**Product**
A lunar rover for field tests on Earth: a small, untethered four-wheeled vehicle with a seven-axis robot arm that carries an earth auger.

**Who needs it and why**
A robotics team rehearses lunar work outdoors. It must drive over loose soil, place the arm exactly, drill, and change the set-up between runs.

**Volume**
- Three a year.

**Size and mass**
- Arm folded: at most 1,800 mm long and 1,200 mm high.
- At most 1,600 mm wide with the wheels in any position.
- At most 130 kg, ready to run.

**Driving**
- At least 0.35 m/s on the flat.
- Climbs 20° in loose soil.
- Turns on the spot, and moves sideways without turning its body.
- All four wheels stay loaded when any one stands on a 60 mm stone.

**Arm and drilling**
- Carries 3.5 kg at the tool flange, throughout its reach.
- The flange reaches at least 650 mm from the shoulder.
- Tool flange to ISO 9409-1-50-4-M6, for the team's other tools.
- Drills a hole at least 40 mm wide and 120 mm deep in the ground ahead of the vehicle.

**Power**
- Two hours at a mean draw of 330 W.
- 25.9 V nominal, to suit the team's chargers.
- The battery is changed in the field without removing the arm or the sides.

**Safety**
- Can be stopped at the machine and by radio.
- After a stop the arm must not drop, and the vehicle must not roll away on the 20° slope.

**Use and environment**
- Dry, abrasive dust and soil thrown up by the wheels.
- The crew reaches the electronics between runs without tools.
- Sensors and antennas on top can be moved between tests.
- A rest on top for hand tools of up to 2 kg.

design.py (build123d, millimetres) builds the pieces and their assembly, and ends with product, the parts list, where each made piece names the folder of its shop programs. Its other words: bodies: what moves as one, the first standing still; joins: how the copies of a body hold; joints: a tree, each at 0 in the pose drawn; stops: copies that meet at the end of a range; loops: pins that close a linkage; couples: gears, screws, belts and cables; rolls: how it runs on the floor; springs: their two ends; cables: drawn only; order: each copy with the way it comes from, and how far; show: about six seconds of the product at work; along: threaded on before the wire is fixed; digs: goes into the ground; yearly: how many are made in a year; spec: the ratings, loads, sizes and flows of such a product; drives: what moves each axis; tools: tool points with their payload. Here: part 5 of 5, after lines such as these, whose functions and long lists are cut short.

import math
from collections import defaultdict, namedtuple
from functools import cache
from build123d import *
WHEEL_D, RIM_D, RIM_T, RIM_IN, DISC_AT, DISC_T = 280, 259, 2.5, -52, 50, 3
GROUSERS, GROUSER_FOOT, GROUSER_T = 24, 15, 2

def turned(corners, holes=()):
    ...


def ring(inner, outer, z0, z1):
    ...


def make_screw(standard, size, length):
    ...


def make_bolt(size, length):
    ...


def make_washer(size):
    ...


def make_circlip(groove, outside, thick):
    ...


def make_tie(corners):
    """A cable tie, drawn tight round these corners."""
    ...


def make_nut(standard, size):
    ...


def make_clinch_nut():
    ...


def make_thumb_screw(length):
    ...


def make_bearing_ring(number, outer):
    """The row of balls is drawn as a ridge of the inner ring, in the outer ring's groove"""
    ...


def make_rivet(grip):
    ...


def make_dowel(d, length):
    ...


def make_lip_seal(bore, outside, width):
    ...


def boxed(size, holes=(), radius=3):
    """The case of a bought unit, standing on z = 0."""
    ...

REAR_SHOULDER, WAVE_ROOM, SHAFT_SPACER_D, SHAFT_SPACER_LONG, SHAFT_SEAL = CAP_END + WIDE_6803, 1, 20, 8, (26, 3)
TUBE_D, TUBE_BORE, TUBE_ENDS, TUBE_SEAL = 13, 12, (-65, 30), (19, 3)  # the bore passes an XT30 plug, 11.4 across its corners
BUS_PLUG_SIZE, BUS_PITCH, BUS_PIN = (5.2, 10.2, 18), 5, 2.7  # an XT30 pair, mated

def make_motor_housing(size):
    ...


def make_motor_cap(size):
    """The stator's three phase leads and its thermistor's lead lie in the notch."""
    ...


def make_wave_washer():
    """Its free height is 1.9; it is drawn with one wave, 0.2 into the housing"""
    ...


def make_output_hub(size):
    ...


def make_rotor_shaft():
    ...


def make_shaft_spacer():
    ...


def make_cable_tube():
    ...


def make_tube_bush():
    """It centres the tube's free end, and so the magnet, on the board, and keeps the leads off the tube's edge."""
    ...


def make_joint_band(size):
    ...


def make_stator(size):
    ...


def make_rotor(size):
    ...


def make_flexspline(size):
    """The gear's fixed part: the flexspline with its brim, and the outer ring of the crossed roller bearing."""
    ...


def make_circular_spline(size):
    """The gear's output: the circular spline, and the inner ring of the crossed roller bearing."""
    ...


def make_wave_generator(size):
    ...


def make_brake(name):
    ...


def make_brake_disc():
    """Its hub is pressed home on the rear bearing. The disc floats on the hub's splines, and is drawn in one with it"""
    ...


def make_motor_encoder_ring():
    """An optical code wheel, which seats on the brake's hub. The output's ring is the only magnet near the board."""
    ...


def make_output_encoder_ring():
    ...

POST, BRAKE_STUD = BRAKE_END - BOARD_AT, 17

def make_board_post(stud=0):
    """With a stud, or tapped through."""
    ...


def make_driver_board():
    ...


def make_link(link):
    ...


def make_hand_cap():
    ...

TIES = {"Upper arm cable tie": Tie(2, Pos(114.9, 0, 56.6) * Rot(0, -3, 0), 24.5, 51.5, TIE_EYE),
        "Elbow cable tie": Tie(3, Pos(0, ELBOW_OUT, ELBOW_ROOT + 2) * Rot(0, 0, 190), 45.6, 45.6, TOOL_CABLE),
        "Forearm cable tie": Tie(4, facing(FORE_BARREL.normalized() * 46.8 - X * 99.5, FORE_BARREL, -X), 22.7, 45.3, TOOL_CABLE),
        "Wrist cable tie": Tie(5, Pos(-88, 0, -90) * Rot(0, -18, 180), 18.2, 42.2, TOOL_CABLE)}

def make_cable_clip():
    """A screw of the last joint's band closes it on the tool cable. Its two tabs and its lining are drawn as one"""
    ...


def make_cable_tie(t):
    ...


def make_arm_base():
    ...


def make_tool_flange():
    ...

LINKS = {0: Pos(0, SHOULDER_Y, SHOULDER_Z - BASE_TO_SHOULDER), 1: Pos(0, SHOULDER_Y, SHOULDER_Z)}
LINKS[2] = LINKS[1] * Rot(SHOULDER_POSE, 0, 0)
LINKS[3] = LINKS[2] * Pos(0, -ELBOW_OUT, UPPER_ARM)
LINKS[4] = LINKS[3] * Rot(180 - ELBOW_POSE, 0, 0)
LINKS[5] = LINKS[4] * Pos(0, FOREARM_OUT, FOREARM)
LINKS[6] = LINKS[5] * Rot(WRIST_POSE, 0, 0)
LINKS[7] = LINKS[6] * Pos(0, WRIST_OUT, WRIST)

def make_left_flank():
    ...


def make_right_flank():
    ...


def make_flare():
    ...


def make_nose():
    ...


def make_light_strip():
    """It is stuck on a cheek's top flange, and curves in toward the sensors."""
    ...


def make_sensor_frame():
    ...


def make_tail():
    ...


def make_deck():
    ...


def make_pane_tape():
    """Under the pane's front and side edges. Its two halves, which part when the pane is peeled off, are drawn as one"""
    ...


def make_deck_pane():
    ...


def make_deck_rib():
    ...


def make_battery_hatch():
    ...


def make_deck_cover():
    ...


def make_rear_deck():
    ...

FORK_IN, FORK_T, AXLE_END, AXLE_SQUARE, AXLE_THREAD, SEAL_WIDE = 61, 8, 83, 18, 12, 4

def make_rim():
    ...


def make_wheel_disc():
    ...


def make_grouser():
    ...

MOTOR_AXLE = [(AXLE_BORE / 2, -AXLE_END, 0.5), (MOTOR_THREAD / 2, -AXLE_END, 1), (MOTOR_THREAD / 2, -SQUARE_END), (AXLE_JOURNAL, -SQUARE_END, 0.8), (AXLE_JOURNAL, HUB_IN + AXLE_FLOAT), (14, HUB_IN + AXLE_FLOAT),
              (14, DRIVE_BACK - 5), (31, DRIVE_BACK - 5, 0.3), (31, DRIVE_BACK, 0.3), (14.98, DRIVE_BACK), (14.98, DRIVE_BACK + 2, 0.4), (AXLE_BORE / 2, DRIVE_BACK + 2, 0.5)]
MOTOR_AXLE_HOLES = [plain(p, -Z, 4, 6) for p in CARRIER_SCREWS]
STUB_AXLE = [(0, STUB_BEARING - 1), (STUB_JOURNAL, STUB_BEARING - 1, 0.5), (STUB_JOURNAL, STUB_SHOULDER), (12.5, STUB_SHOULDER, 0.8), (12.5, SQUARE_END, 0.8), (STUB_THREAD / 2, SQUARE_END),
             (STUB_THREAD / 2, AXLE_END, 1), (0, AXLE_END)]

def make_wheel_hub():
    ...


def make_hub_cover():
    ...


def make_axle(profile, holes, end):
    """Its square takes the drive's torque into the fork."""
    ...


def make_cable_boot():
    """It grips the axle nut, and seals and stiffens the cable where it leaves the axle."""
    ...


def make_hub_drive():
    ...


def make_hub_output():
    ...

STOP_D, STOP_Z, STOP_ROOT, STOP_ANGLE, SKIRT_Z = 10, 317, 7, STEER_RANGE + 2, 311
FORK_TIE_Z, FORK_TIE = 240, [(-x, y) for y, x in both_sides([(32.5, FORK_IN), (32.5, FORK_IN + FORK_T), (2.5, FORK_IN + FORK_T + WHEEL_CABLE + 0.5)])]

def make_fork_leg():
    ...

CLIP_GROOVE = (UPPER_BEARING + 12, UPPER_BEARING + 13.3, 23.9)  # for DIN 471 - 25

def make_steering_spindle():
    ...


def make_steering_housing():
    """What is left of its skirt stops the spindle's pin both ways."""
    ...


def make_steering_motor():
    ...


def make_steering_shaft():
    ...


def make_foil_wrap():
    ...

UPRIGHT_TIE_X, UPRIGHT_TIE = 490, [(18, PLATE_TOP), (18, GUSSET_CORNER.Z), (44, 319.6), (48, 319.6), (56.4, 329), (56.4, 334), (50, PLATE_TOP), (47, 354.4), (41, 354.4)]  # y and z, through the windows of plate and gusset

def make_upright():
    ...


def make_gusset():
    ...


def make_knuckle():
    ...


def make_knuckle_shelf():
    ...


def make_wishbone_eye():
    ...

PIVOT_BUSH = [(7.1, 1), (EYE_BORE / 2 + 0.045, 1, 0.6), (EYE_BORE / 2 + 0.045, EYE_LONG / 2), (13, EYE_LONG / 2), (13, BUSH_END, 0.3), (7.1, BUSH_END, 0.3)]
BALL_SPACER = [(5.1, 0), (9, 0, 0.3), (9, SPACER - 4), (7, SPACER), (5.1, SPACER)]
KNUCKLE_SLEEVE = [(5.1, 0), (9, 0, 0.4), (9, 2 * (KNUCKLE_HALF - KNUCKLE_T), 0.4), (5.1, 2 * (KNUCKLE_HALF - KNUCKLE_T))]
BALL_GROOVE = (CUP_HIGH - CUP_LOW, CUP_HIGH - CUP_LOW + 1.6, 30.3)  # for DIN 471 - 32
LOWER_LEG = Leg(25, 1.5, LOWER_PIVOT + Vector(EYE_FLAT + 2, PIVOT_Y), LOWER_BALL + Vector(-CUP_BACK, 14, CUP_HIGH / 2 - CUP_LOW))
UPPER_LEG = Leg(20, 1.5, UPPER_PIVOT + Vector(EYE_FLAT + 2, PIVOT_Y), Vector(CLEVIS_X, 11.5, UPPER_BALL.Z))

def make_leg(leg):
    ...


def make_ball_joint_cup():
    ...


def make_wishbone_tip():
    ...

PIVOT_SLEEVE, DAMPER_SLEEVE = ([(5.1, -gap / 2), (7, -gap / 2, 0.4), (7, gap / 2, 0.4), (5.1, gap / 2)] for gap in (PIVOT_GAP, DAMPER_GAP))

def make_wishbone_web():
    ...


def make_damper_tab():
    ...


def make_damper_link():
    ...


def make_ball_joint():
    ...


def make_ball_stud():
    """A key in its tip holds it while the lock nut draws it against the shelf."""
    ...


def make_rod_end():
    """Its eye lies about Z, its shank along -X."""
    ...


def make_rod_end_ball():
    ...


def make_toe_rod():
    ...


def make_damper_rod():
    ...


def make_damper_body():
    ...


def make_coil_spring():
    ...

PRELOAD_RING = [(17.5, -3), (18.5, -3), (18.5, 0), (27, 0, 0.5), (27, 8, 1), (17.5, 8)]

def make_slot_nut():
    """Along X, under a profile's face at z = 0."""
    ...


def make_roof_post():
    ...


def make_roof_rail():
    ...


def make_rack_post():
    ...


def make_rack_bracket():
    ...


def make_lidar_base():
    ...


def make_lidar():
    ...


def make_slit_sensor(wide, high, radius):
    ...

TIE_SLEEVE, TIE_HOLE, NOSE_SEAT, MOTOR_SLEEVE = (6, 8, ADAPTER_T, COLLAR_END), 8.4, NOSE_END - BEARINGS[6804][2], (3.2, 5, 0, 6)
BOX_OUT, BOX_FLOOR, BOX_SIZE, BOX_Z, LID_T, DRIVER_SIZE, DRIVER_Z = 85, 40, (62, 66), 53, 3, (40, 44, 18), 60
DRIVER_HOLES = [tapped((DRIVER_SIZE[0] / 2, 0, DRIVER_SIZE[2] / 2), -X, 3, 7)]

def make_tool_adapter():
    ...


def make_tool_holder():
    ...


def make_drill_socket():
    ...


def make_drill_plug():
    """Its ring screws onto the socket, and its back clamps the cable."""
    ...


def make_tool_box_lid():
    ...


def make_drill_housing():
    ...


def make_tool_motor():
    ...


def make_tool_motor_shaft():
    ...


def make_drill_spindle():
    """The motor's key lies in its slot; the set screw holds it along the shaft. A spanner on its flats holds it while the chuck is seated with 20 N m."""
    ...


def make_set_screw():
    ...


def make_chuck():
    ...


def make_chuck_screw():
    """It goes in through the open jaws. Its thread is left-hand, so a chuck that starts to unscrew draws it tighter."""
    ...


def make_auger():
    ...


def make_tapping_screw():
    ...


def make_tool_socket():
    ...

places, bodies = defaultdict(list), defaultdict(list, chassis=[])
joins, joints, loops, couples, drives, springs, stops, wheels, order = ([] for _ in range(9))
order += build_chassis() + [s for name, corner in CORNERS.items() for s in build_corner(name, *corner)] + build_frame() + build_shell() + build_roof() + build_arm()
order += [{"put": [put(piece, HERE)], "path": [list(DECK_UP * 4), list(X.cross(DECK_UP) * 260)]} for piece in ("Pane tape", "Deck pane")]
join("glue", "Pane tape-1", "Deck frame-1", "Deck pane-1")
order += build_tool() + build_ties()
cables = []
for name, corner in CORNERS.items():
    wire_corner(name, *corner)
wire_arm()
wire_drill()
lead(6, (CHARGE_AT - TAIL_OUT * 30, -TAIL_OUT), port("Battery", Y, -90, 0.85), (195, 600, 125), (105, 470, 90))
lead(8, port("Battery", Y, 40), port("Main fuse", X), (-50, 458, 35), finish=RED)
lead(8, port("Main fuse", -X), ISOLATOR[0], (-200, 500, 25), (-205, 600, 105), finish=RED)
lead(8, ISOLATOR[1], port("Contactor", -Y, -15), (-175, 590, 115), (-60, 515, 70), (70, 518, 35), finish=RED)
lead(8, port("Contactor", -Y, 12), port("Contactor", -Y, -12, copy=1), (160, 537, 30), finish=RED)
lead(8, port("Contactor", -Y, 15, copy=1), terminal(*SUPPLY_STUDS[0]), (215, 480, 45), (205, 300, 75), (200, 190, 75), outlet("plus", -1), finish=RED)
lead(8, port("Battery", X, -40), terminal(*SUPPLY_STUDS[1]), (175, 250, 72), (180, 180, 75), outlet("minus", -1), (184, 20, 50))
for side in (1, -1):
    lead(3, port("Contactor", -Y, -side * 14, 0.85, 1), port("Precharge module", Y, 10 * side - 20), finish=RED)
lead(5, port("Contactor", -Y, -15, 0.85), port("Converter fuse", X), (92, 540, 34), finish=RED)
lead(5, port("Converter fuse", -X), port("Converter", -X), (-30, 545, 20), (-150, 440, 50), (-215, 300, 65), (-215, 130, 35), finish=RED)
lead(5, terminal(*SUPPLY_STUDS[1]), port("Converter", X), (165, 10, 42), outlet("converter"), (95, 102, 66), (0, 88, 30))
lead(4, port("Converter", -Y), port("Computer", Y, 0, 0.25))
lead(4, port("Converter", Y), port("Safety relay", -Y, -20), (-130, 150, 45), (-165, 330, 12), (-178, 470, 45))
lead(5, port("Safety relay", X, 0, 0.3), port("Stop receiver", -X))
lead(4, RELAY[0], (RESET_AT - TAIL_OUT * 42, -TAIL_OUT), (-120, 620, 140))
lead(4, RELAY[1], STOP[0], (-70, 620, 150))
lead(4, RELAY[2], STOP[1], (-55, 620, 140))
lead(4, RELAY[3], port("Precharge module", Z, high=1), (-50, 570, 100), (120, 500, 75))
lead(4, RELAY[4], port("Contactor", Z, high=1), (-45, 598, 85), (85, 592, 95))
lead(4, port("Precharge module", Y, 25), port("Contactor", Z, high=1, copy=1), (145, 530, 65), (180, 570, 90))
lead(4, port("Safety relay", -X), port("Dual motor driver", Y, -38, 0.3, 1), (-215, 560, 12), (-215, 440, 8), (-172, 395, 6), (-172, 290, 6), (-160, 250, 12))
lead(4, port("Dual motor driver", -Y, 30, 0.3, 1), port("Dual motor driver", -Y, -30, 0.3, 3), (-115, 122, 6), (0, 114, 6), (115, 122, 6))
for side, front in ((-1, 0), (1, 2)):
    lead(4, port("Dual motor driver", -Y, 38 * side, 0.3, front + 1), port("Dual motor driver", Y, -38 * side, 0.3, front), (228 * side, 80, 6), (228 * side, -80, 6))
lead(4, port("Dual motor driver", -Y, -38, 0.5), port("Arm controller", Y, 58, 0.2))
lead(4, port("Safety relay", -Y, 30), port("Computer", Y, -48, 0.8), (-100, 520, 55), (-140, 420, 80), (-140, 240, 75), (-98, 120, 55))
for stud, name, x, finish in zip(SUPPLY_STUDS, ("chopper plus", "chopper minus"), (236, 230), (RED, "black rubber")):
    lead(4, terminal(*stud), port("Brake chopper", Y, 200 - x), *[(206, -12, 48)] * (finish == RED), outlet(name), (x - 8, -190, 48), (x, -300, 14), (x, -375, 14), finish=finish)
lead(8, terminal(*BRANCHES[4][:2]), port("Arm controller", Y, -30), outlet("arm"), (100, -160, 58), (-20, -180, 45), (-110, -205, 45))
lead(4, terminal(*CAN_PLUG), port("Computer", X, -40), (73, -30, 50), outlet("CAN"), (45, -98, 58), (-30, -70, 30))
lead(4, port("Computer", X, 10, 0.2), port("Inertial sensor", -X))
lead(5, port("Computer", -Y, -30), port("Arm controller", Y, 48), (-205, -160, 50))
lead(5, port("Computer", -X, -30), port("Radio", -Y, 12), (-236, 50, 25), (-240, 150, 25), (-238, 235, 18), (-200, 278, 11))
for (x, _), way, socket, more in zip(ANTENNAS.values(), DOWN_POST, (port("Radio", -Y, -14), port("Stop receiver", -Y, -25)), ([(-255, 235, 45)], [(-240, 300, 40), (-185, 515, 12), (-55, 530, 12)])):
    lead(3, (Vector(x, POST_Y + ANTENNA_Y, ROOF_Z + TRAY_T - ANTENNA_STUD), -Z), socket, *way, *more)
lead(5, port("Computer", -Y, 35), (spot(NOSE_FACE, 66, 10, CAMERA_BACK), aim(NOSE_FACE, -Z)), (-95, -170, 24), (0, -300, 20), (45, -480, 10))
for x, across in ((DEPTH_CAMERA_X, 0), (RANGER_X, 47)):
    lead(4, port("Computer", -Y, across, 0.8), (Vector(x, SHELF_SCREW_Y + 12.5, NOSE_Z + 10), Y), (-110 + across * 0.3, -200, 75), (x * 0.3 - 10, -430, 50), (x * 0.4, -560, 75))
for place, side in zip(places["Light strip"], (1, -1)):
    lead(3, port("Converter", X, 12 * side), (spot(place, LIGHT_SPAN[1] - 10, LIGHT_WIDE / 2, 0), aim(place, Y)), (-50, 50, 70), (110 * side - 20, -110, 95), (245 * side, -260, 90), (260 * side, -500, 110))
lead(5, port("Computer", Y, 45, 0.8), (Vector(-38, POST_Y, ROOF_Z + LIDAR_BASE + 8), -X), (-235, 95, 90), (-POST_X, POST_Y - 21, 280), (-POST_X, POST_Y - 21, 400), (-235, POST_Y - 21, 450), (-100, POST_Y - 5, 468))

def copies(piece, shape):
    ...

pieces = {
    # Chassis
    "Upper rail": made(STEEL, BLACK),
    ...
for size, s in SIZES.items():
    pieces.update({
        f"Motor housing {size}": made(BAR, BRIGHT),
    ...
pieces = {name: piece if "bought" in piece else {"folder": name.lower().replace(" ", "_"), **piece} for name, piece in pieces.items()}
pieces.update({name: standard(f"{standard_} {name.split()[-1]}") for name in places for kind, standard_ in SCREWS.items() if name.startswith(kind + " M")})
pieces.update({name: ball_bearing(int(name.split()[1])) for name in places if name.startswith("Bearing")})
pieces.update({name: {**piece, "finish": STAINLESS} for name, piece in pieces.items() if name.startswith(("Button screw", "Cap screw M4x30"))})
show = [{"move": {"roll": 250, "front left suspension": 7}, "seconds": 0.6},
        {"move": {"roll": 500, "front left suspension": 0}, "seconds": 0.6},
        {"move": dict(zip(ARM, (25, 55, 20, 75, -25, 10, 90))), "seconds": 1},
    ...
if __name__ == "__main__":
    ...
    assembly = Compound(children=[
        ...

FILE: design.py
        *copies("Depth camera", make_slit_sensor(90, 25, 12)),  # Depth camera
        *copies("Range sensor", make_slit_sensor(120, 25, 4)),  # Range sensor
        *copies("Sensor frame", make_sensor_frame()),  # Sensor frame
        *copies("Light strip", make_light_strip()),  # Light strip
        *copies("Lidar", make_lidar()),  # Lidar
        *copies("Lidar base", make_lidar_base()),  # Lidar base
        *copies("Left flank", make_left_flank()),  # Left flank
        *copies("Right flank", make_right_flank()),  # Right flank
        *copies("Wheel arch flare", make_flare()),  # Wheel arch flare
        *copies("Nose panel", make_nose()),  # Nose panel
        *copies("Tail panel", make_tail()),  # Tail panel
        *copies("Deck frame", make_deck()),  # Deck frame
        *copies("Deck pane", make_deck_pane()),  # Deck pane
        *copies("Pane tape", make_pane_tape()),  # Pane tape
        *copies("Rear deck", make_rear_deck()),  # Rear deck
        *copies("Deck rib", make_deck_rib()),  # Deck rib
        *copies("Battery hatch", make_battery_hatch()),  # Battery hatch
        *copies("Deck cover", make_deck_cover()),  # Deck cover
        *copies("Thumb screw M4x8", make_thumb_screw(8)),  # Thumb screw M4x8
        *copies("Roof post", make_roof_post()),  # Roof post
        *copies("Roof rail", make_roof_rail()),  # Roof rail
        *copies("Rack post", make_rack_post()),  # Rack post
        *copies("Rack bracket", make_rack_bracket()),  # Rack bracket
        *copies("Slot nut", make_slot_nut()),  # Slot nut
        *copies("Lower wishbone tube", make_leg(LOWER_LEG)),  # Lower wishbone tube
        *copies("Upper wishbone tube", make_leg(UPPER_LEG)),  # Upper wishbone tube
        *copies("Wishbone eye", make_wishbone_eye()),  # Wishbone eye
        *copies("Wishbone tip", make_wishbone_tip()),  # Wishbone tip
        *copies("Wishbone web", make_wishbone_web()),  # Wishbone web
        *copies("Ball joint cup", make_ball_joint_cup()),  # Ball joint cup
        *copies("Damper tab", make_damper_tab()),  # Damper tab
        *copies("Damper link", make_damper_link()),  # Damper link
        *copies("Pivot bush", turned(PIVOT_BUSH)),  # Pivot bush
        *copies("Pivot sleeve", turned(PIVOT_SLEEVE)),  # Pivot sleeve
        *copies("Damper sleeve", turned(DAMPER_SLEEVE)),  # Damper sleeve
        *copies("Ball spacer", turned(BALL_SPACER)),  # Ball spacer
        *copies("Knuckle sleeve", turned(KNUCKLE_SLEEVE)),  # Knuckle sleeve
        *copies("Toe rod", make_toe_rod()),  # Toe rod
        *copies("Knuckle", make_knuckle()),  # Knuckle
        *copies("Knuckle shelf", make_knuckle_shelf()),  # Knuckle shelf
        *copies("Coil spring", make_coil_spring()),  # Coil spring
        *copies("Preload ring", turned(PRELOAD_RING)),  # Preload ring
        *copies("Damper rod", make_damper_rod()),  # Damper rod
        *copies("Damper body", make_damper_body()),  # Damper body
        *copies("Ball joint", make_ball_joint()),  # Ball joint
        *copies("Ball joint stud", make_ball_stud()),  # Ball joint stud
        *copies("Ball joint circlip", make_circlip(BALL_GROOVE, 38, 1.5)),  # Ball joint circlip
        *copies("Rod end", make_rod_end()),  # Rod end
        *copies("Rod end ball", make_rod_end_ball()),  # Rod end ball
        *copies("Upright", make_upright()),  # Upright
        *copies("Gusset", make_gusset()),  # Gusset
        *copies("Steering housing", make_steering_housing()),  # Steering housing
        *copies("Steering spindle", make_steering_spindle()),  # Steering spindle
        *copies("Fork leg", make_fork_leg()),  # Fork leg
        *copies("Foil wrap", make_foil_wrap()),  # Foil wrap
        *copies("Steering motor", make_steering_motor()),  # Steering motor
        *copies("Steering motor shaft", make_steering_shaft()),  # Steering motor shaft
        *copies("Steering stop pin", make_dowel(STOP_D, 24)),  # Steering stop pin
        *copies("Circlip", make_circlip(CLIP_GROOVE, 31, 1.2)),  # Circlip
        *copies("Fork cable tie", make_tie(FORK_TIE)),  # Fork cable tie
        *copies("Upright cable tie", make_tie(UPRIGHT_TIE)),  # Upright cable tie
        *copies("Rim", make_rim()),  # Rim
        *copies("Wheel disc", make_wheel_disc()),  # Wheel disc
        *copies("Grouser", make_grouser()),  # Grouser
        *copies("Rivet", make_rivet(GROUSER_T + RIM_T)),  # Rivet
        *copies("Wheel hub", make_wheel_hub()),  # Wheel hub
        *copies("Hub cover", make_hub_cover()),  # Hub cover
        *copies("Motor axle", make_axle(MOTOR_AXLE, MOTOR_AXLE_HOLES, -1)),  # Motor axle
        *copies("Stub axle", make_axle(STUB_AXLE, [], 1)),  # Stub axle
        *copies("Hub drive", make_hub_drive()),  # Hub drive
        *copies("Hub drive output", make_hub_output()),  # Hub drive output
        *copies("Axle washer", make_washer(12)),  # Axle washer
        *copies("Cable boot", make_cable_boot()),  # Cable boot
        *copies("Hub seal", make_lip_seal(25, 35, SEAL_WIDE)),  # Hub seal
        *copies("Arm base", make_arm_base()),  # Arm base
        *copies("Shoulder link", make_link(1)),  # Shoulder link
        *copies("Upper arm link", make_link(2)),  # Upper arm link
        *copies("Elbow link", make_link(3)),  # Elbow link
        *copies("Forearm link", make_link(4)),  # Forearm link
        *copies("Wrist link", make_link(5)),  # Wrist link
        *copies("Hand link", make_link(6)),  # Hand link
        *copies("Hand cap", make_hand_cap()),  # Hand cap
        *copies("Upper arm cable tie", make_cable_tie(TIES["Upper arm cable tie"])),  # Upper arm cable tie
        *copies("Elbow cable tie", make_cable_tie(TIES["Elbow cable tie"])),  # Elbow cable tie
        *copies("Forearm cable tie", make_cable_tie(TIES["Forearm cable tie"])),  # Forearm cable tie
        *copies("Wrist cable tie", make_cable_tie(TIES["Wrist cable tie"])),  # Wrist cable tie
        *copies("Cable clip", make_cable_clip()),  # Cable clip
        *copies("Tool flange", make_tool_flange()),  # Tool flange
        *copies("Tool socket", make_tool_socket()),  # Tool socket
        *copies("Motor housing 20", make_motor_housing(20)),  # Motor housing 20
        *copies("Motor housing 17", make_motor_housing(17)),  # Motor housing 17
        *copies("Motor housing 14", make_motor_housing(14)),  # Motor housing 14
        *copies("Motor cap 20", make_motor_cap(20)),  # Motor cap 20
        *copies("Motor cap 17", make_motor_cap(17)),  # Motor cap 17
        *copies("Motor cap 14", make_motor_cap(14)),  # Motor cap 14
        *copies("Output hub 20", make_output_hub(20)),  # Output hub 20
        *copies("Output hub 17", make_output_hub(17)),  # Output hub 17
        *copies("Output hub 14", make_output_hub(14)),  # Output hub 14
        *copies("Joint band 20", make_joint_band(20)),  # Joint band 20
        *copies("Joint band 17", make_joint_band(17)),  # Joint band 17
        *copies("Joint band 14", make_joint_band(14)),  # Joint band 14
        *copies("Stator 20", make_stator(20)),  # Stator 20
        *copies("Stator 17", make_stator(17)),  # Stator 17
        *copies("Stator 14", make_stator(14)),  # Stator 14
        *copies("Rotor 20", make_rotor(20)),  # Rotor 20
        *copies("Rotor 17", make_rotor(17)),  # Rotor 17
        *copies("Rotor 14", make_rotor(14)),  # Rotor 14
        *copies("Flexspline 20", make_flexspline(20)),  # Flexspline 20
        *copies("Flexspline 17", make_flexspline(17)),  # Flexspline 17
        *copies("Flexspline 14", make_flexspline(14)),  # Flexspline 14
        *copies("Circular spline 20", make_circular_spline(20)),  # Circular spline 20
        *copies("Circular spline 17", make_circular_spline(17)),  # Circular spline 17
        *copies("Circular spline 14", make_circular_spline(14)),  # Circular spline 14
        *copies("Wave generator 20", make_wave_generator(20)),  # Wave generator 20
        *copies("Wave generator 17", make_wave_generator(17)),  # Wave generator 17
        *copies("Wave generator 14", make_wave_generator(14)),  # Wave generator 14
        *copies("Rotor shaft", make_rotor_shaft()),  # Rotor shaft
        *copies("Shaft spacer", make_shaft_spacer()),  # Shaft spacer
        *copies("Wave washer", make_wave_washer()),  # Wave washer
        *copies("Cable tube", make_cable_tube()),  # Cable tube
        *copies("Tube bush", make_tube_bush()),  # Tube bush
        *copies("Shaft seal", make_lip_seal(SHAFT_SPACER_D, *SHAFT_SEAL)),  # Shaft seal
        *copies("Tube seal", make_lip_seal(TUBE_D, *TUBE_SEAL)),  # Tube seal
        *copies("Brake", make_brake("Brake")),  # Brake
        *copies("Brake disc", make_brake_disc()),  # Brake disc
        *copies("Shoulder brake", make_brake("Shoulder brake")),  # Shoulder brake
        *copies("Shoulder brake disc", make_brake_disc()),  # Shoulder brake disc
        *copies("Brake post", make_board_post(BRAKE_STUD)),  # Brake post
        *copies("Motor encoder ring", make_motor_encoder_ring()),  # Motor encoder ring
        *copies("Output encoder ring", make_output_encoder_ring()),  # Output encoder ring
        *copies("Joint driver board", make_driver_board()),  # Joint driver board
        *copies("Bus plug", boxed(BUS_PLUG_SIZE, radius=1)),  # Bus plug
        *copies("Tool adapter", make_tool_adapter()),  # Tool adapter
        *copies("Tool holder", make_tool_holder()),  # Tool holder
        *copies("Tool box lid", make_tool_box_lid()),  # Tool box lid
        *copies("Drill housing", make_drill_housing()),  # Drill housing
        *copies("Tie sleeve", turned(ring(*TIE_SLEEVE))),  # Tie sleeve
        *copies("Drill socket", make_drill_socket()),  # Drill socket
        *copies("Drill plug", make_drill_plug()),  # Drill plug
        *copies("Motor sleeve", turned(ring(*MOTOR_SLEEVE))),  # Motor sleeve
        *copies("Drill spindle", make_drill_spindle()),  # Drill spindle
        *copies("Drill motor", make_tool_motor()),  # Drill motor
        *copies("Drill motor shaft", make_tool_motor_shaft()),  # Drill motor shaft
        *copies("Drill driver", boxed(DRIVER_SIZE, DRIVER_HOLES)),  # Drill driver
        *copies("Chuck", make_chuck()),  # Chuck
        *copies("Chuck screw", make_chuck_screw()),  # Chuck screw
        *copies("Auger bit", make_auger()),  # Auger bit
        *copies("Flange pin", make_dowel(6, 12)),  # Flange pin
        *copies("Washer M5", make_washer(5)),  # Washer M5
        *copies("Washer M3", make_washer(3)),  # Washer M3
        *copies("Washer M6", make_washer(6)),  # Washer M6
        *copies("Washer M14", make_washer(14)),  # Washer M14
        *copies("Set screw M4x5", make_set_screw()),  # Set screw M4x5
        *copies("Tapping screw", make_tapping_screw()),  # Tapping screw
        *copies("Clinch nut M4", make_clinch_nut()),  # Clinch nut M4
        *copies("Axle nut M12", make_nut("ISO4032", 12)),  # Axle nut M12
        *copies("Bearing 6005 inner ring", make_bearing_ring(6005, False)),  # Bearing 6005 inner ring
        *copies("Bearing 6005 outer ring", make_bearing_ring(6005, True)),  # Bearing 6005 outer ring
        *copies("Bearing 6803 inner ring", make_bearing_ring(6803, False)),  # Bearing 6803 inner ring
        *copies("Bearing 6803 outer ring", make_bearing_ring(6803, True)),  # Bearing 6803 outer ring
        *copies("Bearing 6804 inner ring", make_bearing_ring(6804, False)),  # Bearing 6804 inner ring
        *copies("Bearing 6804 outer ring", make_bearing_ring(6804, True)),  # Bearing 6804 outer ring
        *copies("Bearing 6805 inner ring", make_bearing_ring(6805, False)),  # Bearing 6805 inner ring
        *copies("Bearing 6805 outer ring", make_bearing_ring(6805, True)),  # Bearing 6805 outer ring
        *copies("Bearing 6902 inner ring", make_bearing_ring(6902, False)),  # Bearing 6902 inner ring
        *copies("Bearing 6902 outer ring", make_bearing_ring(6902, True)),  # Bearing 6902 outer ring
        *copies("Bolt M5x16", make_bolt(5, 16)),  # Bolt M5x16
        *copies("Bolt M10x45", make_bolt(10, 45)),  # Bolt M10x45
        *copies("Bolt M10x60", make_bolt(10, 60)),  # Bolt M10x60
        *copies("Bolt M10x70", make_bolt(10, 70)),  # Bolt M10x70
        *copies("Bolt M10x90", make_bolt(10, 90)),  # Bolt M10x90
        *copies("Bolt M10x100", make_bolt(10, 100)),  # Bolt M10x100
        *copies("Button screw M3x6", make_screw("ISO7380", 3, 6)),  # Button screw M3x6
        *copies("Button screw M3x8", make_screw("ISO7380", 3, 8)),  # Button screw M3x8
        *copies("Button screw M3x16", make_screw("ISO7380", 3, 16)),  # Button screw M3x16
        *copies("Button screw M4x8", make_screw("ISO7380", 4, 8)),  # Button screw M4x8
        *copies("Button screw M4x10", make_screw("ISO7380", 4, 10)),  # Button screw M4x10
        *copies("Button screw M4x12", make_screw("ISO7380", 4, 12)),  # Button screw M4x12
        *copies("Button screw M6x10", make_screw("ISO7380", 6, 10)),  # Button screw M6x10
        *copies("Button screw M6x12", make_screw("ISO7380", 6, 12)),  # Button screw M6x12
        *copies("Button screw M6x20", make_screw("ISO7380", 6, 20)),  # Button screw M6x20
        *copies("Button screw M6x45", make_screw("ISO7380", 6, 45)),  # Button screw M6x45
        *copies("Button screw M8x16", make_screw("ISO7380", 8, 16)),  # Button screw M8x16
        *copies("Cap screw M3x6", make_screw("ISO4762", 3, 6)),  # Cap screw M3x6
        *copies("Cap screw M3x8", make_screw("ISO4762", 3, 8)),  # Cap screw M3x8
        *copies("Cap screw M3x12", make_screw("ISO4762", 3, 12)),  # Cap screw M3x12
        *copies("Cap screw M3x20", make_screw("ISO4762", 3, 20)),  # Cap screw M3x20
        *copies("Cap screw M4x12", make_screw("ISO4762", 4, 12)),  # Cap screw M4x12
        *copies("Cap screw M4x30", make_screw("ISO4762", 4, 30)),  # Cap screw M4x30
        *copies("Cap screw M5x12", make_screw("ISO4762", 5, 12)),  # Cap screw M5x12
        *copies("Cap screw M5x16", make_screw("ISO4762", 5, 16)),  # Cap screw M5x16
        *copies("Cap screw M5x20", make_screw("ISO4762", 5, 20)),  # Cap screw M5x20
        *copies("Cap screw M5x25", make_screw("ISO4762", 5, 25)),  # Cap screw M5x25
        *copies("Cap screw M5x50", make_screw("ISO4762", 5, 50)),  # Cap screw M5x50
        *copies("Cap screw M5x110", make_screw("ISO4762", 5, 110)),  # Cap screw M5x110
        *copies("Cap screw M6x10", make_screw("ISO4762", 6, 10)),  # Cap screw M6x10
        *copies("Cap screw M6x16", make_screw("ISO4762", 6, 16)),  # Cap screw M6x16
        *copies("Cap screw M6x70", make_screw("ISO4762", 6, 70)),  # Cap screw M6x70
        *copies("Cap screw M8x25", make_screw("ISO4762", 8, 25)),  # Cap screw M8x25
        *copies("Countersunk screw M3x8", make_screw("ISO10642", 3, 8)),  # Countersunk screw M3x8
        *copies("Jam nut M10", make_nut("ISO4035", 10)),  # Jam nut M10
        *copies("Jam nut M14x1.5", make_nut("ISO4035", 14)),  # Jam nut M14x1.5
        *copies("Lock nut M4", make_nut("ISO10511", 4)),  # Lock nut M4
        *copies("Lock nut M5", make_nut("ISO10511", 5)),  # Lock nut M5
        *copies("Lock nut M6", make_nut("ISO10511", 6)),  # Lock nut M6
        *copies("Lock nut M10", make_nut("ISO10511", 10)),  # Lock nut M10
    ])

product = {
    "name": "Lunar rover with a seven-axis robot arm and an auger", "yearly": 3,
    "pieces": pieces, "bodies": dict(bodies), "joins": joins, "joints": joints, "loops": loops, "couples": couples, "stops": stops, "springs": springs, "drives": drives,
    "tools": [{"on": "Tool flange-1", "at": list(LINKS[7].position), "payload_kg": 3.5}],  # the bare arm's rating, of which the auger tool uses up the most
    "rolls": {"along": [0, -1, 0], "wheels": wheels}, "digs": ["Auger bit-1"],

    # Battery rail, 25.9 V, 60 A: battery, main fuse, isolator, then two contactors in series and, behind a fuse of 7.5 A, the converter.
    #   Their returns meet at the power board's minus stud. The charging socket leads to the pack's own protected charging port.
    # Drive rail, 25.9 V, 60 A: contactors to the power board, which fuses six branches and passes CAN on. The rover stands while arm and drill work.
    #   Four dual drivers, 15 A each: steering motor and encoder by one cable; hub motor (14 A at its peak), encoder and brake by another, through the axle.
    #   Arm controller, 15 A, as are the bus's cores, plugs and boards: it shares 390 W among the joints, so peak torque and full speed don't come together.
    #   The bus runs from board to board through the seven hollow shafts. Each board drives its motor (25 A in the phases at the peak) and its brake, and reads
    #   both encoders and the winding's thermistor; the last feeds the tool socket through a fuse of 1 A.
    #   Drill, 20 A: outer cable, plug and socket, drill driver, and from it the motor (10 A rated, 23 A in the phases at its peak).
    # 12 V rail, 8 A, from the converter: safety relay, stop receiver, light strips, and the computer, which feeds radio and lidar through their Ethernet cables.
    # 5 V, 3 A, by the computer's USB: cameras, range and inertial sensors.
    # Radio and stop receiver each have a coaxial lead to their antenna on the roof.
    # Stop: the button and the receiver each break both channels of the safety relay. Two of its contacts drop the contactors; two open the stop lead,
    #   which runs through the four dual drivers to the arm controller; its signal contact tells the computer. With that lead open, whatever the motors feed back,
    #   the drivers' gates and brake outputs are off, and so are the arm's RUN line (gate supplies) and VB line (all seven brakes, 1.4 A): every brake closes.
    #   The drill, which nothing drives back, loses its supply. The chopper on the power board's studs takes up to 350 W and holds the rail at 31 V.
    #   The relay closes again only by the reset button, and only if both mirror contacts show the contactors open. The first then closes without load;
    #   the precharge module fills the capacitors at 15 A or less, and then closes the second.
    # The red cables, the two returns, the bus and the motors' phases are single cores; all others carry both leads, with their signals.
    # The plugs of the bought units and the cables' clips inside the shell are not drawn
    "cables": cables,
    "order": order, "show": show,
    "spec": {"grams": 100000,
             "volts": 25.9, "watts": 330, "run_hours": 2, "mates": [["Tool flange-1", "PCD 50"]]}}
